Subject: Joint module for our collaborative arm

We build a seven-axis collaborative arm that works by touch beside people. For its two middle joints we need a hollow, force-controlled joint module: one unit that turns the link, measures the torque on it and contains its own drive. We expect to need 1,500 a year.

Each joint must give 51 Nm on average and 70 Nm at the peak, turn at 180°/s and deliver 160 W, over at least ±160°. Fast moves are short, with pauses between them. The arm carries 5 kg at 683 mm from the joint, and this can twist the joint or tilt it. If power fails the load must stay where it is, and an emergency stop at full speed must do no damage. We want to feel changes of 0.1 Nm, know the output angle at switch-on, and have no more than one arc minute of backlash.

Length is at most 110 mm and mass at most 1.3 kg. An 8 mm cable bundle must pass through the middle. The arm works indoors, dry, at 0 to 50 °C.

The links exist already. The fixed link comes over the output end, pilots on 72 mm and has ten M3 screws and two 3 mm dowels on a 67 mm circle. The moving link pilots on 61 mm and has twelve M3 screws on 52 mm. On 55 mm it has eleven M2 screws and the hole for a 3 mm dowel, which your side provides. Its middle is open to 45 mm across and 6 mm deep.

Supply is 48 V DC, and up to 4 A more must pass on to the joints beyond. Control is by EtherCAT at 1 kHz, with two separate 24 V stop channels.

# The design

**What 51 Nm inside 72 mm asks for**

51 Nm at 180°/s (3.14 rad/s) is 160 W, so rated torque and full speed occur together. The payload asks 5 × 9.81 × 0.683 = 34 Nm, as torque or as tilt.

A frameless motor that fits a 71 mm shell has a 57.8 mm stator with a 17 mm stack and gives 0.78 Nm. Driving the link directly would take 51 / 0.78 × 17 mm = 1.1 m of stack, so a reducer is needed. A planetary gear would need two stages round the cable bore, and one arc minute is hard to hold through them. A strain wave gear does it in one stage round an open middle.

The ratio follows from the supply. At 100:1 the motor turns at 3,000 rpm, for which it needs about 45 V. At 120:1 it would need 54 V, more than the 48 V supply. At 50:1 it would need about 1.5 Nm, twice what it has. With 0.04 Nm lost in seals and 70% efficiency, 100:1 gives (0.78 − 0.04) × 100 × 0.7 = 52 Nm. The drive's 8.5 A give 1.07 Nm, or 72 Nm at the output. I buy a size 17 set with a long cup, rated 51 Nm average, 70 peak and 143 momentary.

**One stack round the cables**

A motor beside the gear would break the 72 mm outline, so everything is coaxial. From the rear come the cap and boards (14.5 mm), the shell with brake and motor (44), the circular spline (6), the gear housing (19.5), the torque sensor (9.5), and a washer with screw heads (4.5): 98 mm in all.

A 12 mm stainless tube turns with the output and lines the bore. The arm's cables have 10 mm at the narrowest place.

The fixed link bolts to the gear housing, not to the shell. Payload torque therefore runs from spline to housing to link. The only torque in the shell is the motor's and brake's reaction, and four M3 screws are enough for it: 4 × 2 kN × 0.15 × 32.5 mm = 39 Nm against about 1.

**Measuring torque after the friction**

Motor current would be the cheapest torque signal, but gear and seal losses hide far more than 0.1 Nm. The sensor therefore sits last, outside the output bearing and seal. The price is that its spokes carry the arm's tilt too.

Four spokes, 12 × 5.5 mm, join hub and rim in 7075-T6. At 70 Nm each takes 70 / (4 × 0.0186) = 940 N, a mean shear of 14 MPa. Tilt governs: I estimate 230 MPa at the roots with 70 Nm of each, still to be tested. Under endless load reversals 7075-T6 endures only about 160, so the roots' fatigue life must be worked out, and the spokes thickened if it is short. Opposite gauges form two bridges, wired to add torque and cancel tilt.

A crossed roller bearing lies round the cup, which costs almost no length. Its static load of 6.5 kN on a 26 mm radius bears 170 Nm of tilt. Its inner ring is a bell that reaches over the cup and forms the output flange.

**Ten small screws for the whole torque**

Cup, flange and sensor are clamped by ten M3 screws into a steel nut inside the cup. Bare steel would hold about 61 Nm, less than the peak. A diamond-coated shim on each flange face raises friction to 0.55, and 10 × 3.6 kN × 0.55 × 11.3 mm = 224 Nm. Two dowels sit in the flange: one clocks the sensor in a radial slot, the other holds the nut by a press fit. Their remaining holes in sensor, cup and nut are clear, so those parts need no two close fits that agree in spacing.

**Keeping a rigid cam on the gear's axis**

A cam with a floating coupling would forgive misalignment but takes up the hollow middle. I use a rigid cam and pay in fits. Front carrier, shell pilot and spline sit without play and are held to about IT6. I estimate 0.019 mm of eccentricity where 0.02 is allowed. A warm aluminium shell also widens round the iron spline, so the worst case has to be worked out and the fits tightened to suit.

The shaft runs in two 25 × 32 × 4 bearings. The rear one takes the cam's thrust, about 85 N either way, under a picked shim. The front one floats on a wave spring.

**Holding the arm without power**

A brake on the output would need a hundred times the torque, so it acts on the motor shaft. Six 12 N springs clamp a disc with two linings at 20 mm mean radius: 6 × 12 × 0.35 × 2 × 0.02 = 1.0 Nm, or 100 Nm through the ratio, three times the payload. A 48 V coil draws the armature back 0.2 mm. The disc is of 304 stainless, which the coil hardly attracts. Its lugs' play adds 0.45 arc minutes at the output while the brake holds.

**Two angles and one turning lead**

Commutation needs the rotor's angle and the arm needs the output's. Two concentric magnetic rings, one on the shaft and one on the tube, are read in one plane by one board across 0.4 mm.

The sensor's lead must turn with the output. A slip ring would take length and add noise. I bond a flex circuit along the tube wall and wind its last 250 mm as a clock spring in a small cup. That allows 490°, against the 356° that the controller permits.

The drive board lies behind the encoder board, with its transistors on a soft pad against the aluminium cap. Motor and brake leads pass through slots in the rear carrier. Two 6.5 A pins a pole can carry 13 A, for this joint and those beyond it together. One stop channel enables the gate driver and brake switch; the other closes the relay that feeds them.

**Made from bar, tube and sheet**

At 1,500 a year, castings would still need every seat machined. Shell, carriers and cap are turned from 6061-T6 and then milled; housing and sensor are 7075-T6. Seats that must agree are turned in one chucking, so they step down from one side. Armature, brake plate, disc, washer and sensor cover are cut flat by laser. Armature and disc are ground, since the brake's gap depends on their thickness. The lead cup is printed in PA12. Gear set, output bearing, motor, coil, linings and encoder rings are bought.

**Building it, and opening it again**

The front carrier is pressed into the shell and the stator bonded in. Shaft, brake and rear carrier are built on the bench, where the disc's lugs are in view, and go in from the rear. The wave generator is screwed to the shaft, and the closed reducer is lowered over it. The calibrated sensor follows, then the output's encoder ring, the two boards, lead cup and cap. One cap screw stands 10° out of step, so the cap fits one way only.

For service, with the module out of the arm, a key reaches the four tie screws through 2.8 mm holes in flange and spline. With cap, boards and encoder hubs off, the brake then comes off to the rear with its carrier, and the gear stays shut. The sensor lead is potted in its cup, so taking off the drive board, also to reach the brake, means freeing or replacing that lead.

**Check against the brief**

- Torque: 52 and 72 Nm by calculation, against 51 and 70. The margin is about 2%, and cold grease at 0 °C may use it up; to be tested. If it does, stator and rotor must be longer, with the turns chosen so that 48 V still gives full speed; 12 mm of length are free.
- Speed: reached by calculation at 48 V, with only 3 V to spare; to be tested at full load. A sagging supply slows the joint; under 45 V the stator needs fewer turns, so I still need your lowest voltage.
- 160 W: reached by calculation for short moves, with the same thin margins as torque and speed. The shaft takes in 0.78 × 314 = 245 W, so over 80 W heats gear and seals. This can't be kept up in still air; the duty at 50 °C is to be tested. People touch the shell, so the drive must stop the arm and set the brake by the motor's thermistor before the shell can burn them. That function isn't in the model yet. The test has to give its setting, and release waits for it; if pauses grow longer, you must say whether your cycle allows it.
- Range: met, ±178°. There is no hard stop, so the lead depends on the controller. A torn lead would leave the arm blind to touch, so the drive must cut the torque and set the brake as soon as the sensor's signal fails, which is still to be programmed.
- Payload and holding: bearing and brake are enough by calculation, with 170 Nm of tilt and 100 Nm of holding against 34. The links' own weight, which you have yet to give me, comes on top, and the sensor's spokes under tilt are to be tested.
- Emergency stop: to be tested. I estimate 115 Nm, within the gear's 143. At 2 kN a screw and friction of 0.15, the moving link's twelve M3 screws hold 12 × 2 × 0.15 × 26 = 94 Nm, the fixed link's ten hold 100 and the spline's twelve 117, so the M2 screws and dowels must help or the screws be tightened harder. I choose the latter: the module's mounting sheet, still to be written, must prescribe M3 screws of class 12.9 for both links, tightened to 3 kN, for 140 and 151 Nm. Whether the links bear the pressure under the heads is to be checked before release. The spline's 117 Nm clears my estimate by only 2%, so what its two dowels add must be checked too.
- Torque resolution: 0.1 Nm is about 2 µV at the bridge; to be tested.
- Angle at switch-on: met, both rings are absolute.
- Backlash: to be tested on the gear sets, which have only 0.55 arc minutes left while the brake holds.
- Length: met, 98 mm. Mass: met, about 1.1 kg. Cable way: met, 10 mm.
- Link faces: sizes and hole circles agree, but the fit isn't shown. The fixed link's screw heads pass the sensor by only 0.25 mm, and the general tolerance lets their holes stray by 0.3. Housing and sensor need closer tolerances there and on the pilots.
- Supply to joints beyond: 8 A peak plus 4 A is within the sockets' 13 A; their heating at 50 °C is to be tested.
- EtherCAT and stop channels: provided; timing and safe stopping are to be tested.
- Dry indoor use: met. The module isn't sealed against water.

design.py (build123d, millimetres) builds the pieces and their assembly, and ends with product, the parts list, where each made piece names the folder of its shop programs. Its other words: bodies: what moves as one, the first standing still; joins: how the copies of a body hold; joints: a tree, each at 0 in the pose drawn; stops: copies that meet at the end of a range; couples: gears, screws, belts and cables; springs: their two ends; cables: drawn only; order: each copy with the way it comes from, and how far; show: about six seconds of the product at work; part_of: the larger machine; yearly: how many are made in a year; spec: the ratings, loads, sizes and flows of such a product; drives: what moves each axis; tools: tool points with their payload; unit: two parts of one bought reducer or screw; tolerances: datums, sizes and fits that matter, by piece. Part 1 of 2:

FILE: design.py
"""Hollow force-controlled joint module, size 17: torque sensor, 100:1 strain wave gear, frameless motor
power-off brake, two encoders and drive. It stands on its rear cap; angles count from +x, the front notch is at 270."""
from math import cos, hypot, pi, radians, sin, sqrt, tan

from build123d import *


# ---------------------------------------------------------------- common sizes
EDGE, LEAD_IN, SEAM = 0.2, 0.3, 0.1  # broken edge, lead-in chamfer, gap at a face that must not bear
FINE_PLAY, SLIP, PILOT_PLAY, GLUE_PLAY, WIDE_PILOT_PLAY = 0.01, 0.02, 0.04, 0.05, 0.06  # on the diameter
BEARING_PRESS, PRESS, FIRM_PRESS, SEAL_PRESS = 0.01, 0.02, 0.04, 0.1
PITCH = {1.6: 0.35, 2: 0.4, 2.5: 0.45, 3: 0.5}
CLEAR = {1.6: 1.8, 2: 2.4, 2.5: 2.9, 3: 3.4}
DRILL_POINT = 140
QUARTERS = (0, 90, 180, 270)
DIAGONALS = (45, 135, 225, 315)
BORE, LEAD_BORE = 10, 10.4  # the way for the arm's cables; it is wider where the sensor's flat lead lies on its wall

# ---------------------------------------------------------------- the outside
BODY_D, FLANGE_D, NECK_D, SENSOR_D = 71, 72, 55, 61
CAP_H, SHELL_H, SPLINE_H, FLANGE_H, HOUSING_H, SENSOR_H, WASHER_T = 14.4, 44, 6, 10.5, 19.5, 9.5, 1.5
Z_SHELL = CAP_H + SEAM
Z_SPLINE = Z_SHELL + SHELL_H
Z_HOUSING = Z_SPLINE + SPLINE_H
Z_SENSOR = Z_HOUSING + HOUSING_H
Z_FACE = Z_SENSOR + SENSOR_H

NECK_FILLET = 1
BOLT_R = 32.5
POCKET_W, POCKET_DEPTH = 7, 3.2
SPLINE_SCREW_OFF, FLANGE_SCREW_OFF = 12, 22.5
SPLINE_SCREWS = [q + s * SPLINE_SCREW_OFF for q in QUARTERS for s in (-1, 1)]
FLANGE_SCREWS = [q + s * FLANGE_SCREW_OFF for q in (90, 270) for s in (-1, 1)]
FLANGE_DOWELS, JACK_HOLES, DOWEL_D = (45, 225), (135, 315), 3  # dowels and jacking threads
SHELL_DOWEL_HOLE = DOWEL_D + SEAM  # the dowels only clock the shell, and leave the centring to its pilot
MOUNT_R, LINK_DOWELS = 33.5, (33.5, 213.5)  # the host link's M3 heads pass the sensor; the rim is its pilot
MOUNT_HOLES = [q + s * a for q in (90, 270) for s in (-1, 1) for a in (33.75, 56.5, 66.5) if q + s * a not in LINK_DOWELS]
MOUNT_THREAD, FLANGE_THREAD, DOWEL_DEPTH = 7, 7.7, 5
KEY_HOLE_D = 2.8  # a key reaches each tie screw through flange and spline, so that the brake comes off without opening the gear
RECESS_W, RECESS_H, RECESS_MOUTH = 6.8, 2.2, 19  # room for the low heads under the circular spline; past the flange screws it flares to this angle

GROOVE_W, GROOVE_L, GROOVE_CORNER, GROOVE_Z = 3.4, 21, 1, 31.75  # corner radius
GROOVE_GROUPS = [22.5 + 45 * k for k in range(8)]
GROOVES = [(s * side, floor) for side, floor in ((3.4, 34), (8.3, 33.2)) for s in (-1, 1)]  # to the side, floor from the axis
NOTCH_W, NOTCH_DEPTH, NOTCH_R, TIE_R = 6, 3.5, 32.25, 31.75

BUS_ANGLE, POWER_ANGLE, MOTOR_ANGLE, SIGNAL_ANGLE = 322.5, 135, 45, 225
CUTOUT_H, CUTOUT_CORNER = 4, 2.5
CUTOUTS = [(BUS_ANGLE, 22, 23.5), (POWER_ANGLE, 29.5, 19)]  # angle, width, inner edge
WINDOW_R, WINDOW_SIZE = 21.5, (8, 20)  # under the signal plugs

HUB_SCREW_R, HUB_SCREWS = 10.25, [36 * k for k in range(10)]
LOBE_D, WASHER_D, WASHER_BORE, LOBE_ROOT = 5.8, 21.6, 14, 0.5
OUTPUT_R, OUTPUT_HOLES = 26, [15 + 30 * k for k in range(12)]  # the next link's M3 screws
SMALL_R, PIN_ANGLE, PIN_PROUD, PIN_DEPTH, SMALL_THREAD = 27.5, 90, 3, 7.7, 4.5
SMALL_HOLES = [30 * k for k in range(12) if 30 * k != PIN_ANGLE]

# ---------------------------------------------------------------- torque sensor, inside
SENSOR_HUB_D, SENSOR_BOSS, SENSOR_ROOM_D = 29, 0.5, 45.5
# The spokes carry the arm's tilt as well as the torque, and are left bare of anodising. Their roots see 120 MPa at 51 Nm with
# 34 Nm of tilt, 230 at 70 with 70, and 290 at the 210 Nm overload. At 70 Nm each bridge gives 0.55 mV/V; 0.05 Nm is 1.1 microvolts.
SPOKE_W, SPOKE_TOP, SPOKE_ROOT, SPOKE_FILLET, WINDOW_LEDGE = 12, 5.5, 2.6, 0.5, 0.6
LUGS, LUG_R, LUG_D, LUG_OUT, LUG_TOP = (135, 315), 20.5, 4.8, 0.7, 6.2  # the lug's middle lies further out than its screw
LEDGE_D, LEDGE_DEPTH, COVER_T, COVER_GAP = 47, 0.95, 0.8, 0.25  # the next link bears on the rim, not on the cover
LEAD_ANGLE, LEAD_SLOT_W = 90, 1.5
HUB_DOWELS, HUB_DOWEL_R, HUB_DOWEL_D, HUB_DOWEL_DEPTH, HUB_DOWEL_L = (54, 234), 12.25, 2.5, 4, 12
# The output flange's spigots centre sensor and cup. The first dowel clocks the sensor in a radial slot, and the cup nut is pressed onto
# the second. Their other holes over the dowels are clear, so that no two close fits must agree in their distance.
HUB_DOWEL_CLEAR, NUT_DOWEL_CLEAR, HUB_SLOT_W = 2.8, 2.7, HUB_DOWEL_D + SLIP
GAUGE_R, GAUGE_SIZE, GAUGE_PAD_OFF = 18.6, (4, 5.5, 0.2), 25
SENSOR_BOARD = (30, 44.8, 0.8)  # bore, diameter, thickness
SENSOR_SOCKETS, SENSOR_SOCKET_R = (45, 225), 18.4

# ---------------------------------------------------------------- reducer and output bearing
# The crossed roller bearing lies round the cup, and its inner ring is the output flange. With 54 rollers of 3 mm it bears 6.5 kN,
# or 170 Nm of tilt, at rest, and the payload's 34 Nm for 10,000 hours. The flange screws nip its outer ring between housing and spline.
CROSS_BORE, CROSS_PITCH, CROSS_D, CROSS_W, CROSS_GAP = 45, 52, 59, 7, 0.3
CROSS_SINK, CROSS_LIFT = 1, 0.5  # the outer ring stands in the spline and centres it; the inner ring clears it
CROSS_SHOULDER_BORE, CROSS_ROOM, NECK_BORE = 53, 1, 50
CROSS_SHIM_D, CROSS_SHIM_T, CROSS_NIP = 58.5, 0.15, 0.01  # the shim is picked to the measured ring and seats, for a nip of 0.005 to 0.02
OUTPUT_SEAL = (48, 52, 3)
HUB_T, HUB_RELIEF, HUB_WEB, HUB_CORNER = 2.5, 0.4, 2.8, 1
SPIGOT_D, SPIGOT_H, STEM_H, TUBE_SEAT = 15, 1.8, 6.4, 8
SPLINE_PILOT_D, SPLINE_PILOT_H = 53, 1.5
ORING_D, BEARING_ORING_D, ORING_CORD, ORING_DEPTH = 50, 54, 1, 0.8
CUP_BORE, CUP_WALL, CUP_H, CUP_BOSS_H, CUP_FLOOR, CUP_CORNER, TEETH_D, TEETH_W, MESH_GAP = 41.8, 0.3, 24, 2, 0.4, 1, 43.4, 8, 0.1
# The cam is rigid. It and the spline sit on tight pilots that their screws draw home, and the front carrier is pressed in.
# Only the motor bearings' seats and the rear carrier's pilot have play: the cam runs within 0.019 of the spline's axis, where 0.02 is allowed.
CAM_D, CAM_LIFT, CAM_H, CAM_BORE, CAM_RECESS = 30.3, 0.21, 7.5, 14, 1.5
FLEX_W, FLEX_RING, FLEX_BALL, FLEX_BALLS = 6.7, 1.1, 4, 23
CAM_SCREW_R, CAM_SCREWS, CAM_THREAD, CAM_COUNTERBORE = 10.25, [60 * k for k in range(6)], 4.5, (4.3, 3)
NUT_D, NUT_BORE, NUT_H = 29, 15.25, 4.5
TUBE_D, TUBE_L, TUBE_NOTCH = 12, 80.8, (3.2, 2)  # the lead leaves by the notch: width, height
SHIM_T = 0.1  # a diamond friction shim lies on each face of the output flange
Z_HUB = Z_SENSOR - SHIM_T - HUB_T
Z_CROSS = Z_HOUSING - CROSS_SINK
Z_INNER_RING = Z_HOUSING + CROSS_LIFT
Z_CUP = Z_HUB - SHIM_T - CUP_H
Z_CAM = Z_SPLINE - CAM_RECESS
Z_TUBE = Z_HUB - STEM_H + TUBE_SEAT - TUBE_L

# ---------------------------------------------------------------- motor
STATOR_D, STATOR_BORE, STACK, YOKE_BORE, TEETH, TOOTH_W, SHOE = 57.8, 35, 17, 53.4, 18, 3.2, 1
WINDING_D, WINDING_BORE, WINDING_END = 55, 37.4, 3.5
ROTOR_BORE, ROTOR_YOKE_D, ROTOR_D, ROTOR_L, POLES, POLE_GAP = 27, 30.4, 34.2, 17.5, 16, 0.8
MOTOR_BEARING, TUBE_BEARING = (25, 32, 4), (12, 18, 4)  # 6705 and 6701; the front 6705's seals keep the gear's grease from the motor
TUBE_SEAL = (12, 16, 3)
REAR_BORE, REAR_BORE_DEPTH, LIP_H = 68, 17.5, 2.3
STATOR_SEAT = STATOR_D + GLUE_PLAY
FRONT_D, FRONT_H, SKIRT_BORE, FRONT_SEAT_Z, FRONT_LIP_BORE, FRONT_RECESS = 56.5, 7, 54.7, 0.7, 29.5, (46, 0.5)
FRONT_HUB_D, FRONT_ROOM_H = 35.4, 4.2  # the room for the winding
SEAT_CLOSES, PILOT_OPENS = 0.01, 0.02  # the front carrier's press closes its bearing seat and opens the shell's pilot; both are bored to allow for it
SHAFT_L, SHAFT_BORE, SHAFT_BORE_DEPTH, SHAFT_NECK_BORE, ROTOR_STOP_D = 42.2, 16.5, 35, 14, 28.5
SHAFT_RELIEF = (23, 7, 33.5, 0.8)  # takes inertia out of the shaft: diameter, from, to, corner radius
REAR_JOURNAL, COLLAR_D, COLLAR_Z, COLLAR_H = 5.9, 31.5, 7.9, 3.6
DRIVE_SLOTS, DRIVE_SLOT_R = [60 * k for k in range(6)], 14.8  # in the collar, for the friction disc's lugs
DRIVE_SLOT_W, DRIVE_SLOT_END, DRIVE_SLOT_CORNER = 4.2, 11, 0.5
# The rear bearing locates the shaft against the cam's thrust of 85 N either way; the front one floats on a wave spring.
WAVE = (28.2, 31.7, 0.25, 4)  # bore, outside, strip, waves
WAVE_GAP, WAVE_SET, BEARING_FLOAT = 0.8, 0.2, 0.01
# A 6705 may be 0.12 narrow (ISO 492). The rear one's outer ring stands proud of its seat, under a shim that is picked for a float of
# 0.02 at most. The encoder hub clamps its inner ring, and stays clear of the shaft's end.
MOTOR_SHIM, BEARING_PROUD, WEB_GAP = (29.5, 34.8, 0.15), 0.3, 0.3
Z_FRONT = Z_SPLINE - SPLINE_PILOT_H - SEAM - FRONT_H
Z_STACK = Z_FRONT - STACK
Z_ROTOR = Z_STACK - LEAD_IN
Z_SHAFT = Z_SPLINE - SHAFT_L

# ---------------------------------------------------------------- rear carrier and brake
REAR_H, REAR_FLOOR_Z, REAR_WALL_BORE, REAR_OPEN_D, REAR_LIP_BORE, REAR_HUB_D = 21.2, 6.7, 65, 58, 29, 35
RING_ROOM, WEB_ROOM = (56.5, 3.7), (33.6, 5.7)  # for the motor's encoder hub: diameter, depth
TIE_BOSS_R, BOSS_BLEND, TIE_THREAD, CAP_THREAD = 2.75, 3.2, 7.8, 4.5
CARRIER_DOWEL, CARRIER_DOWEL_D, CARRIER_DOWEL_L, CARRIER_DOWEL_DEPTH = 135, 2.5, 8, 4.5
WIRE_SLOTS, WIRE_SLOT_R, WIRE_SLOT_W, WIRE_SLOT_ARC = (45, 225, 315), 30.8, 3.2, 36
BRAKE_D, BRAKE_H, COIL_ROOM, COIL_DEPTH, COIL_SLOT_W, COIL_SLOT_DEPTH = 57, 6, (39, 46), 4.5, 3.2, 3
BRAKE_R, BRAKE_SCREWS, SPRINGS = 25.75, (45, 165, 285), [15 + 60 * k for k in range(6)]
SPRING_D, SPRING_WIRE, SPRING_FREE, SPRING_COILS, SPRING_POCKET = 3.2, 0.5, 6.7, 4.5, (3.5, 4.8)
AIR_GAP, ARMATURE_T, DISC_T, LINING_T, PLATE_T, PLATE_BORE, DISC_D, DISC_PLAY = 0.2, 1.5, 1, 0.4, 1.5, 34, 46, 0.2
POST_D, POST_BORE, POST_PLAY = 4.5, 2.2, 0.3
POST_H = AIR_GAP + ARMATURE_T + DISC_T + 2 * LINING_T  # faced posts and ground armature, disc and linings hold the gap within 0.06
SPRING_FITTED = SPRING_POCKET[1] + AIR_GAP
Z_REAR = Z_SHELL + REAR_BORE_DEPTH - REAR_H
Z_BRAKE = Z_REAR + REAR_FLOOR_Z
Z_ARMATURE = Z_BRAKE + BRAKE_H + AIR_GAP
Z_DISC = Z_ARMATURE + ARMATURE_T + LINING_T
Z_PLATE = Z_BRAKE + BRAKE_H + POST_H
Z_REAR_BEARING = Z_SHAFT + REAR_JOURNAL - MOTOR_BEARING[2]
Z_MOTOR_SHIM = Z_SHAFT + REAR_JOURNAL
REAR_HUB_TOP = Z_MOTOR_SHIM - BEARING_PROUD - Z_REAR

# ---------------------------------------------------------------- encoders, boards and cap, inside
# The iC-MU reads poles of 1.28 on a master track of 64 or 32 pairs, 52.15 or 26.08 across, and a nonius track 3.6 further in.
POLE_W, TRACK_PITCH, MOTOR_PAIRS, OUTPUT_PAIRS = 1.28, 3.6, 64, 32
MOTOR_READER_R, OUTPUT_READER_R = (pairs * POLE_W / pi - TRACK_PITCH / 2 for pairs in (MOTOR_PAIRS, OUTPUT_PAIRS))
MOTOR_RING, OUTPUT_RING, RING_T, RING_PILOT_H, RING_BACK = (41.5, 55.5), (15.5, 29.5), 1, 0.8, 0.9  # each reaches 1.7 past its tracks
READER_H, READER_GAP = 0.9, 0.4
Z_RING = Z_REAR + READER_H + READER_GAP
MOTOR_HUB_RECESS, MOTOR_HUB_ROOM, MOTOR_HUB_BORE, WEB_D, WEB_T, SLEEVE_D = 39, 30.5, 16.4, 32.6, 1.5, 27
WEB_SCREW_R, WEB_SCREWS, WEB_THREAD = 10.75, QUARTERS, 4.2  # they draw the hub against the rear bearing; nothing is pressed
OUTPUT_HUB_H, NOSE_D, SET_SCREW_Z, SET_SCREWS, SET_SCREW_L = 10.1, 13.6, 1.9, (45, 135), 3
Z_OUTPUT_HUB = Z_SHAFT - OUTPUT_HUB_H
Z_MOTOR_HUB = Z_RING + RING_T - RING_PILOT_H
ENCODER_BOARD, DRIVE_BOARD = (16.2, 67, 1.2), (12.8, 67, 1.6)  # bore, diameter, thickness
STANDOFFS, STANDOFF_R, STANDOFF_H, STANDOFF_AF, STANDOFF_STUD, BOARD_HOLE = (17, 73, 197, 253), 30.5, 4, 4, 6, 2.7
Z_ENCODER = Z_REAR - ENCODER_BOARD[2]
Z_DRIVE = Z_ENCODER - STANDOFF_H - DRIVE_BOARD[2]
BOARD_NOTCH_R, BOARD_CORNER = 4, 1
WIRE_NOTCHES, THERMISTOR_NOTCH = [(MOTOR_ANGLE, 15, 28), (SIGNAL_ANGLE, 19, 27.3)], (315, 5, 28)  # angle, width, inner edge
CAP_SCREWS = (0, 90, 180, 280)  # one boss is out of step, so the cap goes on one way only
CAP_FLOOR, CAP_ROOM_D, CAP_BOSS_R, CAP_SILL, CAP_BORE, CAP_COUNTERBORE, CAP_RECESS = 1.5, 57, 3.25, 3.5, 12.6, (5, 2.6), (22.4, 0.7)
CAP_PILOT_D, CAP_BAYS = REAR_BORE + SLIP, (CAP_SCREWS[:2], CAP_SCREWS[2:])
FET_SIZE, FET_R, FET_SIDES = (3.3, 3.3, 0.9), 14.2, [4.2 * (k - 2.5) for k in range(6)]
PAD_SIZE, PAD_T, PAD_CORNER = (4.6, 26), 2, 1

# The sensor's lead is an L-shaped flex circuit, 1.4 x 0.1. It is bonded along the tube's wall, and then winds as a clock spring in a cup under
# the drive board: its 250 mm lie in 6.3 turns on the tube or 4.9 on the cup's wall, which leaves 490 degrees of travel.
LEAD_T, LEAD_TURNS = 0.1, 5.5
LEAD_CUP_D, LEAD_CUP_BORE, LEAD_CUP_H, LEAD_CUP_FLOOR, GUIDE_D, GUIDE_H, GUIDE_ROUND = 18.6, 16.6, 2.9, 0.8, 12.2, 0.9, 0.5
PEGS, PEG_R, PEG_D, PEG_H, PEG_HOLE, PEG_BOSS_D = (165, 300), 9.4, 1.4, 1.5, 1.6, 2.4
CLAMP_ANGLE, CLAMP_SIZE, CLAMP_SLOT_W = 225, (2.4, 5), 0.6  # the lead's fixed end is potted in a slot through this lug
Z_LEAD_CUP = Z_DRIVE - LEAD_CUP_H

# Sockets to their makers' sizes: width, back and mouth from the middle of the footprint, height.
SOCKET = {"power": (13.2, -3.2, 4.1, 2), "motor": (17.2, -3.2, 4.1, 2), "brake": (7.7, -2.7, 3.4, 2),  # Molex Pico-Lock
          "bus": (9, -1.7, 2.6, 2.9),  # JST SH
          "encoder": (8.6, -1.1, 1.6, 1.75), "thermistor": (3.8, -1.1, 1.6, 1.75),  # JST SUR
          "torque": (6.8, -2.25, 2.25, 2)}  # Amphenol F32Q
TOP_SOCKET = (2.9, 6, 4.25)  # JST SH, top entry
SOCKET_WALL, PLUG_DEPTH, PLUG_PROUD, FLEX_END = 0.3, 2, 1.2, (2.5, 0.3)
# Where they hang under their board: angle, distance out, distance to the side, turn of the mouth from outward.
POWER_AT = [(POWER_ANGLE, 24, s * 7.2, 0) for s in (-1, 1)]
BUS_AT = [(BUS_ANGLE, 27.8, s * 5.5, 0) for s in (-1, 1)]
MOTOR_AT, BRAKE_AT, LINK_AT = (MOTOR_ANGLE, 21.6, 0, 0), (SIGNAL_ANGLE, 20.5, -5.6, 0), (SIGNAL_ANGLE, 22.4, 4.6, 0)
TORQUE_AT, THERMISTOR_AT = (276, 17, 0, 180), (THERMISTOR_NOTCH[0], 24.5, 0, 0)

# ---------------------------------------------------------------- turned outlines
# Each runs from the lower face to the upper: (diameter, z), with a chamfer, or with a chamfer of 0 and a radius.
CAP_OUT = [(BODY_D, 0, 0.5), (BODY_D, CAP_H, EDGE)]
CAP_IN = [(CAP_BORE, 0, EDGE), (CAP_BORE, CAP_FLOOR - CAP_RECESS[1], LEAD_IN), (CAP_RECESS[0], CAP_FLOOR - CAP_RECESS[1]), (CAP_RECESS[0], CAP_FLOOR),
          (CAP_ROOM_D, CAP_FLOOR), (CAP_ROOM_D, Z_REAR), (CAP_PILOT_D, Z_REAR), (CAP_PILOT_D, CAP_H, LEAD_IN)]

STATOR_STEP, SHELL_PILOT_D = Z_FRONT - Z_SHELL + LEAD_IN, SPLINE_PILOT_D - PILOT_OPENS
SHELL_OUT = [(BODY_D, 0, EDGE), (BODY_D, SHELL_H, EDGE)]
SHELL_IN = [(REAR_BORE, 0, LEAD_IN), (REAR_BORE, REAR_BORE_DEPTH), (STATOR_SEAT, REAR_BORE_DEPTH, 0.5), (STATOR_SEAT, STATOR_STEP), (FRONT_D, STATOR_STEP, LEAD_IN),
            (FRONT_D, SHELL_H - LIP_H), (SHELL_PILOT_D, SHELL_H - LIP_H, EDGE), (SHELL_PILOT_D, SHELL_H, LEAD_IN)]

CROSS_SEAT, SEAL_SEAT = CROSS_W - CROSS_SINK, HOUSING_H - OUTPUT_SEAL[2]
SHIM_SEAT = CROSS_SEAT + CROSS_SHIM_T - CROSS_NIP
HOUSING_OUT = [(FLANGE_D, 0, EDGE), (FLANGE_D, FLANGE_H, EDGE), (NECK_D, FLANGE_H, 0, NECK_FILLET), (NECK_D, HOUSING_H, LEAD_IN)]
HOUSING_IN = [(CROSS_D - BEARING_PRESS, 0, 0.5), (CROSS_D - BEARING_PRESS, SHIM_SEAT), (CROSS_SHOULDER_BORE, SHIM_SEAT, EDGE), (CROSS_SHOULDER_BORE, CROSS_SEAT + CROSS_ROOM),
              (NECK_BORE, CROSS_SEAT + CROSS_ROOM, LEAD_IN), (NECK_BORE, SEAL_SEAT), (OUTPUT_SEAL[1], SEAL_SEAT), (OUTPUT_SEAL[1], HOUSING_H, LEAD_IN)]

HUB_BOTTOM, RACE_H, SPIGOT = Z_HUB - Z_INNER_RING, CROSS_SEAT - CROSS_LIFT, SPIGOT_D - FINE_PLAY
HUB_TOP, HUB_FACE = HUB_BOTTOM + HUB_T, HUB_BOTTOM + HUB_T - HUB_RELIEF
INNER_RING_OUT = [(CROSS_PITCH - CROSS_GAP, 0, EDGE), (CROSS_PITCH - CROSS_GAP, RACE_H, EDGE), (OUTPUT_SEAL[0], RACE_H, 0, HUB_CORNER), (OUTPUT_SEAL[0], HUB_FACE, LEAD_IN),
                  (SENSOR_HUB_D + 2 * HUB_RELIEF, HUB_FACE), (SENSOR_HUB_D, HUB_TOP), (SPIGOT, HUB_TOP), (SPIGOT, HUB_TOP + SPIGOT_H, LEAD_IN)]
INNER_RING_IN = [(CROSS_BORE, 0, LEAD_IN), (CROSS_BORE, HUB_FACE - HUB_WEB, 0, HUB_CORNER), (SENSOR_HUB_D + 4 * HUB_CORNER, HUB_FACE - HUB_WEB), (SENSOR_HUB_D + HUB_CORNER, HUB_BOTTOM),
                 (SPIGOT, HUB_BOTTOM), (SPIGOT, HUB_BOTTOM - STEM_H, LEAD_IN), (TUBE_D, HUB_BOTTOM - STEM_H, LEAD_IN), (TUBE_D, HUB_BOTTOM - STEM_H + TUBE_SEAT),
                 (LEAD_BORE, HUB_BOTTOM - STEM_H + TUBE_SEAT), (LEAD_BORE, HUB_TOP + SPIGOT_H, LEAD_IN)]

NUT_OUT = [(NUT_D, 0), (NUT_D, NUT_H, 0, 0.5)]
NUT_IN = [(NUT_BORE, 0), (NUT_BORE, NUT_H, LEAD_IN)]

TUBE_OUT = [(TUBE_D - SLIP, 0, LEAD_IN), (TUBE_D - SLIP, TUBE_L, LEAD_IN)]
TUBE_IN = [(LEAD_BORE, 0, EDGE), (LEAD_BORE, TUBE_L)]

SENSOR_OUT = [(LEDGE_D, 0), (LEDGE_D, SENSOR_BOSS), (SENSOR_D, SENSOR_BOSS, LEAD_IN), (SENSOR_D, SENSOR_H, LEAD_IN)]
SENSOR_IN = [(SPIGOT_D, 0, LEAD_IN), (SPIGOT_D, SPIGOT_H + 0.4), (LEAD_BORE, SPIGOT_H + 0.4, EDGE), (LEAD_BORE, LUG_TOP + 2), (BORE, LUG_TOP + 2), (BORE, SENSOR_H, 0.5)]

FRONT_SHOULDER, FRONT_LIP_Z, BEARING_SEAT = Z_SPLINE - LIP_H - Z_FRONT, FRONT_SEAT_Z + MOTOR_BEARING[2] + WAVE_GAP, MOTOR_BEARING[1] + FINE_PLAY
FRONT_SEAT = BEARING_SEAT + SEAT_CLOSES
FRONT_OUT = [(FRONT_D + FIRM_PRESS, 0, EDGE), (FRONT_D + FIRM_PRESS, FRONT_SHOULDER, LEAD_IN), (ORING_D, FRONT_SHOULDER), (ORING_D, FRONT_H, EDGE)]
FRONT_IN = [(SKIRT_BORE, 0), (SKIRT_BORE, FRONT_SEAT_Z), (FRONT_SEAT, FRONT_SEAT_Z, LEAD_IN), (FRONT_SEAT, FRONT_LIP_Z), (FRONT_LIP_BORE, FRONT_LIP_Z),
            (FRONT_LIP_BORE, FRONT_H - FRONT_RECESS[1], EDGE), (FRONT_RECESS[0], FRONT_H - FRONT_RECESS[1]), (FRONT_RECESS[0], FRONT_H)]

ROTOR_STOP, FRONT_JOURNAL, ROTOR_SEAT = Z_ROTOR - Z_SHAFT, Z_FRONT + FRONT_SEAT_Z - Z_SHAFT, ROTOR_BORE - GLUE_PLAY
JOURNAL, REAR_JOURNAL_D = MOTOR_BEARING[0] + BEARING_PRESS, MOTOR_BEARING[0] - FINE_PLAY
SHAFT_OUT = [(REAR_JOURNAL_D, 0, LEAD_IN), (REAR_JOURNAL_D, REAR_JOURNAL), (SLEEVE_D, REAR_JOURNAL, EDGE), (SLEEVE_D, COLLAR_Z), (COLLAR_D, COLLAR_Z, 0.8),
             (COLLAR_D, COLLAR_Z + COLLAR_H, EDGE), (ROTOR_STOP_D, COLLAR_Z + COLLAR_H), (ROTOR_STOP_D, ROTOR_STOP), (ROTOR_SEAT, ROTOR_STOP),
             (ROTOR_SEAT, FRONT_JOURNAL, LEAD_IN), (JOURNAL, FRONT_JOURNAL), (JOURNAL, SHAFT_L, 0.4)]
TUBE_BEARING_SEAT = TUBE_BEARING[1] - BEARING_PRESS
SHAFT_IN = [(TUBE_BEARING_SEAT, 0, LEAD_IN), (TUBE_BEARING_SEAT, TUBE_BEARING[2]), (SHAFT_BORE, TUBE_BEARING[2]), (SHAFT_BORE, SHAFT_BORE_DEPTH, 0, 1),
            (SHAFT_NECK_BORE, SHAFT_BORE_DEPTH), (SHAFT_NECK_BORE, SHAFT_L - TUBE_SEAL[2]), (TUBE_SEAL[1], SHAFT_L - TUBE_SEAL[2]), (TUBE_SEAL[1], SHAFT_L, LEAD_IN)]

REAR_SEAT = Z_REAR_BEARING - Z_REAR
REAR_OUT = [(REAR_BORE - WIDE_PILOT_PLAY, 0, LEAD_IN), (REAR_BORE - WIDE_PILOT_PLAY, REAR_H, 0.5)]
REAR_IN = [(RING_ROOM[0], 0, EDGE), RING_ROOM, (WEB_ROOM[0], RING_ROOM[1]), WEB_ROOM, (REAR_LIP_BORE, WEB_ROOM[1]), (REAR_LIP_BORE, REAR_SEAT), (BEARING_SEAT, REAR_SEAT),
           (BEARING_SEAT, REAR_HUB_TOP, LEAD_IN), (REAR_OPEN_D, REAR_HUB_TOP), (REAR_OPEN_D, REAR_H)]

BRAKE_OUT = [(BRAKE_D, 0, EDGE), (BRAKE_D, BRAKE_H, EDGE)]
BRAKE_LIP = Z_MOTOR_SHIM + MOTOR_SHIM[2] + BEARING_FLOAT - Z_BRAKE  # keeps the rear bearing in its seat
BRAKE_IN = [(REAR_HUB_D, 0, LEAD_IN), (REAR_HUB_D, BRAKE_LIP), (FRONT_LIP_BORE, BRAKE_LIP), (FRONT_LIP_BORE, BRAKE_H)]
POST_OUT = [(POST_D, 0), (POST_D, POST_H)]
POST_IN = [(POST_BORE, 0), (POST_BORE, POST_H)]

WEB_TOP, MOTOR_HUB_H = Z_SHAFT - WEB_GAP - Z_MOTOR_HUB, Z_REAR_BEARING - Z_MOTOR_HUB
WEB_Z = WEB_TOP - WEB_T
MOTOR_HUB_OUT = [(MOTOR_RING[0] - GLUE_PLAY, 0, EDGE), (MOTOR_RING[0] - GLUE_PLAY, RING_PILOT_H), (MOTOR_RING[1], RING_PILOT_H), (MOTOR_RING[1], RING_PILOT_H + RING_BACK, EDGE),
                 (WEB_D, RING_PILOT_H + RING_BACK), (WEB_D, WEB_TOP, EDGE), (SLEEVE_D, WEB_TOP), (SLEEVE_D, MOTOR_HUB_H)]
MOTOR_HUB_IN = [(MOTOR_HUB_RECESS, 0), (MOTOR_HUB_RECESS, RING_PILOT_H), (MOTOR_HUB_ROOM, RING_PILOT_H), (MOTOR_HUB_ROOM, WEB_Z), (MOTOR_HUB_BORE, WEB_Z), (MOTOR_HUB_BORE, WEB_TOP),
                (REAR_JOURNAL_D + SLIP, WEB_TOP), (REAR_JOURNAL_D + SLIP, MOTOR_HUB_H, LEAD_IN)]

RING_SEAT, HUB_COLLAR_D = Z_RING + RING_T - Z_OUTPUT_HUB, OUTPUT_RING[0] - GLUE_PLAY
OUTPUT_HUB_OUT = [(HUB_COLLAR_D, 0, LEAD_IN), (HUB_COLLAR_D, RING_SEAT), (OUTPUT_RING[1], RING_SEAT), (OUTPUT_RING[1], RING_SEAT + RING_BACK),
                  (NOSE_D, RING_SEAT + RING_BACK), (NOSE_D, OUTPUT_HUB_H)]
OUTPUT_HUB_IN = [(TUBE_D, 0, EDGE), (TUBE_D, OUTPUT_HUB_H, LEAD_IN)]

LEAD_CUP_OUT = [(GUIDE_D, -GUIDE_H, EDGE), (GUIDE_D, 0), (LEAD_CUP_D, 0), (LEAD_CUP_D, LEAD_CUP_H)]
LEAD_CUP_IN = [(BORE, -GUIDE_H, 0, GUIDE_ROUND), (BORE, LEAD_CUP_FLOOR, EDGE), (LEAD_CUP_BORE, LEAD_CUP_FLOOR), (LEAD_CUP_BORE, LEAD_CUP_H)]

HEADS = {"cap": {2: (3.8, 2, 1.5), 2.5: (4.5, 2.5, 2), 3: (5.5, 3, 2.5)}, "low": {3: (5.5, 2, 2)},
         "button": {2.5: (4.7, 1.4, 1.5)}, "pan": {1.6: (3.2, 1.3, 1)}}  # across, high, key
SUNK_HEADS = {1.6: (3, 0.9), 2: (4.5, 1.3)}  # across, key


# ---------------------------------------------------------------- helpers
UP, DOWN = (Align.CENTER, Align.CENTER, Align.MIN), (Align.CENTER, Align.CENTER, Align.MAX)


def polar(radius, angle, side=0):
    """The point so far out at that angle, and so far to its left."""
    a = radians(angle)
    return radius * cos(a) - side * sin(a), radius * sin(a) + side * cos(a)


def circle_of(radius, angles, z=0):
    return Locations(*[Location((*polar(radius, a), z), (0, 0, a)) for a in angles])


def half_section(outside, inside):
    """The face that a turned piece is revolved from."""
    corners = [*outside, *reversed(inside)]
    with BuildSketch(Plane.XZ) as section:
        Polygon(*[(c[0] / 2, c[1]) for c in corners], align=None)
        for d, z, *edge in corners:
            corner = section.vertices().sort_by_distance((d / 2, z, 0))[0]
            if len(edge) == 1:
                chamfer(corner, edge[0])
            elif edge:
                fillet(corner, edge[1])
    return section.sketch


def ring(bore, outside, z=0):
    with BuildSketch(Plane.XY.offset(z)) as face:
        Circle(outside / 2)
        Circle(bore / 2, mode=Mode.SUBTRACT)
    return face.sketch


def drill_depth(size, thread):
    """A blind tapped hole is drilled three pitches deeper than its thread."""
    return thread + 3 * PITCH[size]


def drilled(d, depth, way=-1):
    """Cuts a blind hole with the drill's point at each active location; way is its direction along z."""
    point, flip = d / 2 / tan(radians(DRILL_POINT / 2)), (0 if way > 0 else 180, 0, 0)
    Cylinder(d / 2, depth, rotation=flip, align=UP, mode=Mode.SUBTRACT)
    with Locations((0, 0, way * depth)):
        Cone(d / 2, 0, point, rotation=flip, align=UP, mode=Mode.SUBTRACT)


def tapped(size, thread, way=-1):
    """Cuts a blind tapped hole at each active location."""
    Cylinder(size / 2, thread, align=UP if way > 0 else DOWN, mode=Mode.SUBTRACT)
    drilled(size - PITCH[size], drill_depth(size, thread), way)


def open_slots(width, radius, spans, z=0):
    """Pockets with round inner ends that run out through a rim; each spans from one angle to another."""
    with BuildSketch(Plane.XY.offset(z)) as slots:
        for first, last in spans:
            with circle_of(radius + width / 2, {first, last}):
                SlotCenterToCenter(width, width)
            if first != last:
                SlotArc(Edge.make_circle(radius, start_angle=first, end_angle=last), width)
                Polygon(polar(radius, first), polar(radius + width, first), polar(radius + width, last), polar(radius, last), align=None)
    return slots.sketch


def bossed_room(d, boss_r, angles=CAP_SCREWS, z=0):
    """A round room with blended screw bosses in its wall."""
    with BuildSketch(Plane.XY.offset(z)) as room:
        Circle(d / 2)
        with circle_of(TIE_R, angles):
            Circle(boss_r, mode=Mode.SUBTRACT)
        fillet([v for v in room.vertices() if abs(hypot(v.X, v.Y) - d / 2) < 0.01 and abs(v.Y) > 1], BOSS_BLEND)
    return room.sketch


def edge_notches(notches, corner, z=0):
    """Notches that come in from a rim: angle, width, inner edge."""
    with BuildSketch(Plane.XY.offset(z)) as cuts:
        for angle, width, inner in notches:
            with circle_of(inner + BODY_D / 6, [angle]):
                RectangleRounded(BODY_D / 3, width, corner)
    return cuts.sketch


# ---------------------------------------------------------------- the outside pieces
def cap_bay(first, last, z=0):
    """The part of the cap's room between two of its bosses."""
    room = bossed_room(CAP_PILOT_D, CAP_BOSS_R)
    with BuildSketch(Plane.XY.offset(z)) as bay:
        Polygon((0, 0), polar(BODY_D, first), polar(BODY_D, last), align=None)
        add(room, mode=Mode.INTERSECT)
    return bay.sketch


def cap_window():
    with BuildSketch() as window:
        with circle_of(WINDOW_R, [SIGNAL_ANGLE]):
            RectangleRounded(*WINDOW_SIZE, CUTOUT_CORNER)
    return window.sketch


def make_rear_cap():
    with BuildPart() as cap:
        revolve(half_section(CAP_OUT, CAP_IN), Axis.Z)
        extrude(bossed_room(CAP_PILOT_D, CAP_BOSS_R, z=CAP_SILL), CAP_H, mode=Mode.SUBTRACT)
        for bosses in CAP_BAYS:
            extrude(cap_bay(*bosses, CAP_FLOOR), CAP_SILL, mode=Mode.SUBTRACT)
        extrude(edge_notches(CUTOUTS, CUTOUT_CORNER), CUTOUT_H, mode=Mode.SUBTRACT)
        extrude(cap_window(), CAP_FLOOR, mode=Mode.SUBTRACT)
        with circle_of(TIE_R, CAP_SCREWS):
            Hole(CLEAR[2.5] / 2)
            Cylinder(CAP_COUNTERBORE[0] / 2, CAP_COUNTERBORE[1], align=UP, mode=Mode.SUBTRACT)
    return cap.part


def shell_notches(z=0):
    return open_slots(NOTCH_W, NOTCH_R, [(a, a) for a in QUARTERS], z)


def make_shell():
    with BuildPart() as shell:
        revolve(half_section(SHELL_OUT, SHELL_IN), Axis.Z)
        # cooling grooves, four to each of eight faces
        floors = [Plane((*polar(floor, a, side), GROOVE_Z), x_dir=(0, 0, 1), z_dir=(*polar(1, a), 0)) for a in GROOVE_GROUPS for side, floor in GROOVES]
        with BuildSketch(*floors):
            RectangleRounded(GROOVE_L, GROOVE_W, GROOVE_CORNER)
        extrude(amount=GROOVE_W, mode=Mode.SUBTRACT)
        extrude(shell_notches(SHELL_H - NOTCH_DEPTH), NOTCH_DEPTH, mode=Mode.SUBTRACT)
        with circle_of(TIE_R, QUARTERS):
            Hole(CLEAR[2.5] / 2)
        with circle_of(BOLT_R, FLANGE_SCREWS, SHELL_H):
            tapped(3, FLANGE_THREAD)
        with circle_of(BOLT_R, FLANGE_DOWELS, SHELL_H):
            drilled(SHELL_DOWEL_HOLE, DOWEL_DEPTH + 1)
        with circle_of(TIE_R, [CARRIER_DOWEL], REAR_BORE_DEPTH):
            drilled(CARRIER_DOWEL_D + SEAM, CARRIER_DOWEL_DEPTH, 1)
    return shell.part


def housing_pockets(z=0):
    wide = [sorted((q + s * SPLINE_SCREW_OFF, q + s * FLANGE_SCREW_OFF)) for q in (90, 270) for s in (-1, 1)]
    single = [*DIAGONALS, *(q + s * SPLINE_SCREW_OFF for q in (0, 180) for s in (-1, 1))]
    return open_slots(POCKET_W, BOLT_R, wide + [(a, a) for a in single], z)


def make_gear_housing():
    with BuildPart() as housing:
        revolve(half_section(HOUSING_OUT, HOUSING_IN), Axis.Z)
        extrude(housing_pockets(FLANGE_H - POCKET_DEPTH), POCKET_DEPTH, mode=Mode.SUBTRACT)
        with circle_of(BOLT_R, FLANGE_SCREWS):
            Hole(CLEAR[3] / 2)
        with circle_of(BOLT_R, [*SPLINE_SCREWS, *JACK_HOLES]):
            Hole(3 / 2)
        with circle_of(BOLT_R, FLANGE_DOWELS):
            Hole((DOWEL_D - PRESS) / 2)
        with circle_of(MOUNT_R, MOUNT_HOLES, FLANGE_H):
            tapped(3, MOUNT_THREAD)
        with circle_of(MOUNT_R, LINK_DOWELS, FLANGE_H):
            drilled(DOWEL_D, DOWEL_DEPTH + 1)
        with circle_of(TIE_R, QUARTERS):
            Hole(KEY_HOLE_D / 2)
    return housing.part


def sensor_room(windows, z=0):
    """The room between the sensor's hub and rim, less the board's lugs; or the four windows between its spokes."""
    ledge = WINDOW_LEDGE if windows else 0
    with BuildSketch(Plane.XY.offset(z)) as room:
        Circle(SENSOR_ROOM_D / 2 - ledge)
        Circle(SENSOR_HUB_D / 2 + ledge, mode=Mode.SUBTRACT)
        with circle_of(LUG_R + LUG_OUT, LUGS):
            Circle(LUG_D / 2 + ledge, mode=Mode.SUBTRACT)
        if windows:
            with circle_of(SENSOR_D / 4, QUARTERS):
                Rectangle(SENSOR_D / 2, SPOKE_W, mode=Mode.SUBTRACT)
        walls = (SENSOR_HUB_D / 2 + ledge, SENSOR_ROOM_D / 2 - ledge)
        corners = [v for v in room.vertices() if abs(v.Y) > 1 and any(abs(hypot(v.X, v.Y) - r) < 0.01 for r in walls)]
        fillet(corners, SPOKE_ROOT)
    return room.sketch


def dowel_slot():
    with BuildSketch() as slot:
        with circle_of(HUB_DOWEL_R, HUB_DOWELS[:1]):
            SlotOverall(HUB_DOWEL_CLEAR, HUB_SLOT_W)
    return slot.sketch


def make_sensor_body():
    with BuildPart() as sensor:
        revolve(half_section(SENSOR_OUT, SENSOR_IN), Axis.Z)
        extrude(ring(SENSOR_HUB_D, LEDGE_D, SENSOR_H - LEDGE_DEPTH), LEDGE_DEPTH, mode=Mode.SUBTRACT)
        extrude(ring(SENSOR_HUB_D, SENSOR_ROOM_D, LUG_TOP), SENSOR_H, mode=Mode.SUBTRACT)
        extrude(sensor_room(False, SPOKE_TOP), SENSOR_H, mode=Mode.SUBTRACT)
        fillet(sensor.edges().filter_by_position(Axis.Z, SPOKE_TOP - 0.01, SPOKE_TOP + 0.01), SPOKE_FILLET)
        extrude(sensor_room(True), SENSOR_H, mode=Mode.SUBTRACT)
        with circle_of(HUB_SCREW_R, [LEAD_ANGLE], LUG_TOP):
            Box(SENSOR_HUB_D / 2, LEAD_SLOT_W, SENSOR_H, align=UP, mode=Mode.SUBTRACT)
        with circle_of(HUB_SCREW_R, HUB_SCREWS):
            Hole(CLEAR[3] / 2)
        with circle_of(OUTPUT_R, OUTPUT_HOLES):
            Hole(3 / 2)
        with circle_of(SMALL_R, SMALL_HOLES, SENSOR_H):
            tapped(2, SMALL_THREAD)
        with circle_of(SMALL_R, [PIN_ANGLE], SENSOR_H):
            drilled(DOWEL_D - PRESS, PIN_DEPTH)
        with circle_of(LUG_R, LUGS):
            Hole(1.6 / 2)
        extrude(dowel_slot(), HUB_DOWEL_DEPTH, mode=Mode.SUBTRACT)
        with circle_of(HUB_DOWEL_R, HUB_DOWELS[1:]):
            drilled(HUB_DOWEL_CLEAR, HUB_DOWEL_DEPTH, 1)
    return sensor.part


def make_sensor_cover():
    """Bonded to the rim only, so that it carries none of the torque."""
    with BuildPart() as cover:
        with BuildSketch():
            Circle(LEDGE_D / 2 - COVER_GAP / 2)
            Circle(SENSOR_HUB_D / 2 + COVER_GAP, mode=Mode.SUBTRACT)
            with circle_of(SENSOR_SOCKET_R, SENSOR_SOCKETS):
                RectangleRounded(TOP_SOCKET[0] + 2 * COVER_GAP, TOP_SOCKET[1] + 2 * COVER_GAP, EDGE, mode=Mode.SUBTRACT)
        extrude(amount=COVER_T)
    return cover.part


def make_hub_washer():
    with BuildPart() as washer:
        with BuildSketch() as outline:
            Circle(WASHER_D / 2)
            with circle_of(HUB_SCREW_R, HUB_SCREWS):
                Circle(LOBE_D / 2)
            fillet([v for v in outline.vertices() if abs(hypot(v.X, v.Y) - WASHER_D / 2) < 0.01], LOBE_ROOT)
        extrude(amount=WASHER_T)
        Hole(WASHER_BORE / 2)
        with circle_of(HUB_SCREW_R, HUB_SCREWS):
            Hole(CLEAR[3] / 2)
    return washer.part


# ---------------------------------------------------------------- output side
def make_cup_nut():
    """Lies inside the flexspline and takes the ten hub screws; one dowel holds it and the other clocks it until they are in."""
    with BuildPart() as nut:
        revolve(half_section(NUT_OUT, NUT_IN), Axis.Z)
        with circle_of(HUB_SCREW_R, HUB_SCREWS):
            Hole(3 / 2)
        with circle_of(HUB_DOWEL_R, HUB_DOWELS[:1]):
            Hole(NUT_DOWEL_CLEAR / 2)
        with circle_of(HUB_DOWEL_R, HUB_DOWELS[1:]):
            Hole((HUB_DOWEL_D - PRESS) / 2)
    return nut.part


def make_centre_tube():
    with BuildPart() as tube:
        revolve(half_section(TUBE_OUT, TUBE_IN), Axis.Z)
        with circle_of(TUBE_D / 2, [LEAD_ANGLE]):
            Box(TUBE_D / 2, *TUBE_NOTCH, align=UP, mode=Mode.SUBTRACT)
    return tube.part


# ---------------------------------------------------------------- motor and brake
def make_front_carrier():
    with BuildPart() as carrier:
        revolve(half_section(FRONT_OUT, FRONT_IN), Axis.Z)
        extrude(ring(FRONT_HUB_D, SKIRT_BORE), FRONT_ROOM_H, mode=Mode.SUBTRACT)
    return carrier.part


def drive_slots(width=DRIVE_SLOT_W):
    return open_slots(width, DRIVE_SLOT_R, [(a, a) for a in DRIVE_SLOTS])


def make_motor_shaft():
    with BuildPart() as shaft:
        revolve(half_section(SHAFT_OUT, SHAFT_IN), Axis.Z)
        with Locations((0, 0, SHAFT_RELIEF[1])):
            Cylinder(SHAFT_RELIEF[0] / 2, SHAFT_RELIEF[2] - SHAFT_RELIEF[1], align=UP, mode=Mode.SUBTRACT)
        fillet(shaft.edges(Select.LAST).filter_by(GeomType.CIRCLE).group_by(SortBy.RADIUS)[-1], SHAFT_RELIEF[3])
        with BuildPart(mode=Mode.SUBTRACT) as slots:
            extrude(drive_slots(), DRIVE_SLOT_END)
            fillet(slots.edges().group_by(Axis.Z)[-1], DRIVE_SLOT_CORNER)
        with circle_of(WEB_SCREW_R, WEB_SCREWS):
            tapped(1.6, WEB_THREAD, 1)
        with circle_of(CAM_SCREW_R, CAM_SCREWS, SHAFT_L):
            tapped(2, CAM_THREAD)
    return shaft.part


def rear_room(z=0):
    """The brake's room in the rear carrier, round the bearing hub."""
    room = bossed_room(REAR_WALL_BORE, TIE_BOSS_R, [*QUARTERS, CARRIER_DOWEL])
    with BuildSketch(Plane.XY.offset(z)) as face:
        add(room)
        Circle((REAR_HUB_D - 2 * PILOT_PLAY) / 2, mode=Mode.SUBTRACT)
    return face.sketch


def wire_slots():
    with BuildSketch() as slots:
        for a in WIRE_SLOTS:
            SlotArc(Edge.make_circle(WIRE_SLOT_R, start_angle=a - WIRE_SLOT_ARC / 2, end_angle=a + WIRE_SLOT_ARC / 2), WIRE_SLOT_W)
    return slots.sketch


def make_rear_carrier():
    with BuildPart() as carrier:
        revolve(half_section(REAR_OUT, REAR_IN), Axis.Z)
        extrude(rear_room(REAR_FLOOR_Z), REAR_H, mode=Mode.SUBTRACT)
        extrude(wire_slots(), REAR_FLOOR_Z, mode=Mode.SUBTRACT)
        with circle_of(BRAKE_R, BRAKE_SCREWS):
            Hole(2 / 2)
        with circle_of(STANDOFF_R, STANDOFFS):
            Hole(2.5 / 2)
        with circle_of(TIE_R, QUARTERS, REAR_H):
            tapped(2.5, TIE_THREAD)
        with circle_of(TIE_R, [CARRIER_DOWEL], REAR_H):
            drilled(CARRIER_DOWEL_D - PRESS, CARRIER_DOWEL_DEPTH + 1)
        with circle_of(TIE_R, CAP_SCREWS):
            tapped(2.5, CAP_THREAD, 1)
    return carrier.part

def make_brake_body():
    with BuildPart() as body:
        revolve(half_section(BRAKE_OUT, BRAKE_IN), Axis.Z)
        extrude(ring(*COIL_ROOM, BRAKE_H - COIL_DEPTH), COIL_DEPTH, mode=Mode.SUBTRACT)
        with circle_of(BRAKE_R, [SIGNAL_ANGLE], BRAKE_H):
            Box(2 * COIL_DEPTH, COIL_SLOT_W, COIL_SLOT_DEPTH, align=DOWN, mode=Mode.SUBTRACT)
        with circle_of(BRAKE_R, SPRINGS, BRAKE_H):
            Hole(SPRING_POCKET[0] / 2, SPRING_POCKET[1])
        with circle_of(BRAKE_R, BRAKE_SCREWS):
            Hole(CLEAR[2] / 2)
    return body.part


def make_armature():
    """Slides on the three posts, which take its torque."""
    with BuildPart() as armature:
        extrude(ring(PLATE_BORE, BRAKE_D), ARMATURE_T)
        extrude(open_slots(POST_D + POST_PLAY, BRAKE_R, [(a, a) for a in BRAKE_SCREWS]), ARMATURE_T, mode=Mode.SUBTRACT)
    return armature.part


def make_brake_plate():
    with BuildPart() as plate:
        extrude(ring(PLATE_BORE, BRAKE_D), PLATE_T)
        with circle_of(BRAKE_R, BRAKE_SCREWS, PLATE_T):
            CounterSinkHole(CLEAR[2] / 2, SUNK_HEADS[2][0] / 2, counter_sink_angle=90)
    return plate.part


def make_friction_disc():
    """A lining is bonded to each face. The lugs' straight flanks slide in the shaft's slots; their play is 0.45 arc minutes at the output."""
    with BuildPart() as disc:
        extrude(ring(COLLAR_D + 2 * DISC_PLAY, DISC_D), DISC_T)
        extrude(drive_slots(DRIVE_SLOT_W - DISC_PLAY), DISC_T)
    return disc.part


def make_brake_post():
    with BuildPart() as post:
        revolve(half_section(POST_OUT, POST_IN), Axis.Z)
    return post.part


def make_brake_spring():
    with BuildPart() as spring:
        extrude(ring(SPRING_D - 2 * SPRING_WIRE, SPRING_D), SPRING_FITTED)
    return spring.part


# ---------------------------------------------------------------- encoders and boards
def make_motor_encoder_hub():
    with BuildPart() as hub:
        revolve(half_section(MOTOR_HUB_OUT, MOTOR_HUB_IN), Axis.Z)
        with circle_of(WEB_SCREW_R, WEB_SCREWS, WEB_Z), Locations(Rot(180, 0, 0)):
            CounterSinkHole(CLEAR[1.6] / 2, SUNK_HEADS[1.6][0] / 2, counter_sink_angle=90)
    return hub.part


def make_output_encoder_hub():
    with BuildPart() as hub:
        revolve(half_section(OUTPUT_HUB_OUT, OUTPUT_HUB_IN), Axis.Z)
        with circle_of(0, SET_SCREWS, SET_SCREW_Z):
            Cylinder(2 / 2, HUB_COLLAR_D, rotation=(0, 90, 0), align=UP, mode=Mode.SUBTRACT)
    return hub.part


def make_sensor_board():
    with BuildPart() as board:
        extrude(ring(*SENSOR_BOARD[:2]), SENSOR_BOARD[2])
        with circle_of(LUG_R, LUGS):
            Hole(CLEAR[1.6] / 2)
    return board.part


def make_encoder_board():
    with BuildPart() as board:
        extrude(bossed_room(ENCODER_BOARD[1], BOARD_NOTCH_R), ENCODER_BOARD[2])
        Hole(ENCODER_BOARD[0] / 2)
        extrude(edge_notches([*WIRE_NOTCHES, THERMISTOR_NOTCH], BOARD_CORNER), ENCODER_BOARD[2], mode=Mode.SUBTRACT)
        with circle_of(STANDOFF_R, STANDOFFS):
            Hole(BOARD_HOLE / 2)
    return board.part


def make_drive_board():
    with BuildPart() as board:
        extrude(bossed_room(DRIVE_BOARD[1], BOARD_NOTCH_R), DRIVE_BOARD[2])
        Hole(DRIVE_BOARD[0] / 2)
        extrude(edge_notches(WIRE_NOTCHES, BOARD_CORNER), DRIVE_BOARD[2], mode=Mode.SUBTRACT)
        with circle_of(STANDOFF_R, STANDOFFS):
            Hole(BOARD_HOLE / 2)
        with circle_of(PEG_R, PEGS):
            Hole(PEG_HOLE / 2)
    return board.part


def make_lead_cup():
    """Holds the lead's coil against the drive board. Its mouth lines the cap's hole and guides the arm's cables into the turning tube."""
    with BuildPart() as cup:
        revolve(half_section(LEAD_CUP_OUT, LEAD_CUP_IN), Axis.Z)
        with circle_of(PEG_R, PEGS):
            Cylinder(PEG_BOSS_D / 2, LEAD_CUP_H, align=UP)
            Cylinder(PEG_D / 2, LEAD_CUP_H + PEG_H, align=UP)
        chamfer(cup.edges().group_by(Axis.Z)[-1], LEAD_IN)
        with circle_of((LEAD_CUP_BORE - CLAMP_SLOT_W) / 2, [CLAMP_ANGLE]):
            Box(*CLAMP_SIZE, LEAD_CUP_H, align=(Align.CENTER, Align.MIN, Align.MIN))
            with Locations((0, 0, LEAD_CUP_FLOOR)):
                Box(CLAMP_SLOT_W, LEAD_CUP_D, LEAD_CUP_H, align=(Align.CENTER, Align.MIN, Align.MIN), mode=Mode.SUBTRACT)
        with Locations((0, 0, LEAD_CUP_FLOOR)):
            Cylinder(LEAD_CUP_BORE / 2, LEAD_CUP_H, align=UP, mode=Mode.SUBTRACT)
    return cup.part


def make_thermal_pad():
    """Drawn free; the bridge transistors squeeze it by a fifth."""
    with BuildPart() as pad:
        with BuildSketch():
            RectangleRounded(*PAD_SIZE, PAD_CORNER)
        extrude(amount=PAD_T)
    return pad.part


# ---------------------------------------------------------------- bought gear set and output bearing; teeth and rollers are not drawn
def make_output_bearing_inner_ring():
    """A bell that reaches over the cup: cup and sensor are bolted to its web, and the output seal runs on its wall."""
    with BuildPart() as bell:
        revolve(half_section(INNER_RING_OUT, INNER_RING_IN), Axis.Z)
        with circle_of(HUB_SCREW_R, HUB_SCREWS):
            Hole(CLEAR[3] / 2)
        with circle_of(HUB_DOWEL_R, HUB_DOWELS):
            Hole((HUB_DOWEL_D - PRESS) / 2)
    return bell.part


def spline_recesses():
    slots = open_slots(RECESS_W, BOLT_R, [(q - SPLINE_SCREW_OFF, q + SPLINE_SCREW_OFF) for q in QUARTERS])
    with BuildSketch() as recesses:
        add(slots)
        with PolarLocations(0, len(QUARTERS)):
            Polygon(polar(BOLT_R, -SPLINE_SCREW_OFF, -RECESS_W / 2), polar(FLANGE_D / 2 + EDGE, -RECESS_MOUTH), (FLANGE_D, 0),
                    polar(FLANGE_D / 2 + EDGE, RECESS_MOUTH), polar(BOLT_R, SPLINE_SCREW_OFF, RECESS_W / 2), align=None)
    return recesses.sketch


def make_circular_spline():
    bore = TEETH_D + MESH_GAP
    outside = [(SPLINE_PILOT_D + BEARING_PRESS, -SPLINE_PILOT_H, LEAD_IN), (SPLINE_PILOT_D + BEARING_PRESS, 0), (FLANGE_D, 0, EDGE), (FLANGE_D, SPLINE_H, EDGE),
               (CROSS_D + FINE_PLAY, SPLINE_H, LEAD_IN), (CROSS_D + FINE_PLAY, SPLINE_H - CROSS_SINK), (CROSS_PITCH - CROSS_GAP, SPLINE_H - CROSS_SINK), (CROSS_PITCH - CROSS_GAP, SPLINE_H)]
    with BuildPart() as spline:
        revolve(half_section(outside, [(bore, -SPLINE_PILOT_H, LEAD_IN), (bore, SPLINE_H, LEAD_IN)]), Axis.Z)
        extrude(ring(BEARING_ORING_D, BEARING_ORING_D + 3 * ORING_CORD, SPLINE_H - CROSS_SINK), -ORING_DEPTH, mode=Mode.SUBTRACT)
        extrude(spline_recesses(), RECESS_H, mode=Mode.SUBTRACT)
        with circle_of(BOLT_R, [*SPLINE_SCREWS, *FLANGE_SCREWS]):
            Hole(CLEAR[3] / 2)
        with circle_of(BOLT_R, FLANGE_DOWELS):
            Hole(DOWEL_D / 2)
        with circle_of(TIE_R, QUARTERS):
            Hole(KEY_HOLE_D / 2)
    return spline.part


def make_flexspline():
    wall, floor = CUP_BORE + 2 * CUP_WALL, CUP_H - CUP_BOSS_H
    outside = [(TEETH_D, 0, EDGE), (TEETH_D, TEETH_W), (wall, TEETH_W + 1), (wall, floor + CUP_FLOOR),
               (SENSOR_HUB_D, floor + CUP_FLOOR, CUP_FLOOR), (SENSOR_HUB_D, CUP_H)]
    inside = [(CUP_BORE, 0, LEAD_IN), (CUP_BORE, floor), (SPIGOT_D, floor), (SPIGOT_D, CUP_H, LEAD_IN)]
    with BuildPart() as cup:
        revolve(half_section(outside, inside), Axis.Z)
        for d, radius in ((CUP_BORE, CUP_CORNER), (wall, CUP_CORNER + CUP_WALL)):
            fillet(cup.edges().filter_by(GeomType.CIRCLE).filter_by(lambda e: abs(e.radius - d / 2) < 0.01).sort_by(Axis.Z)[-1], radius)
        with circle_of(HUB_SCREW_R, HUB_SCREWS):
            Hole(CLEAR[3] / 2)
        with circle_of(HUB_DOWEL_R, HUB_DOWELS):
            Hole(HUB_DOWEL_CLEAR / 2)
    return cup.part


def make_wave_generator():
    with BuildPart() as cam:
        with BuildSketch():
            Ellipse(CAM_D / 2 + CAM_LIFT, CAM_D / 2 - CAM_LIFT)
        extrude(amount=CAM_H)
        Hole(CAM_BORE / 2)
        Cylinder((JOURNAL - BEARING_PRESS) / 2, CAM_RECESS, align=UP, mode=Mode.SUBTRACT)
        with circle_of(CAM_SCREW_R, CAM_SCREWS, CAM_H):
            CounterBoreHole(CLEAR[2] / 2, CAM_COUNTERBORE[0] / 2, CAM_COUNTERBORE[1])
    return cam.part
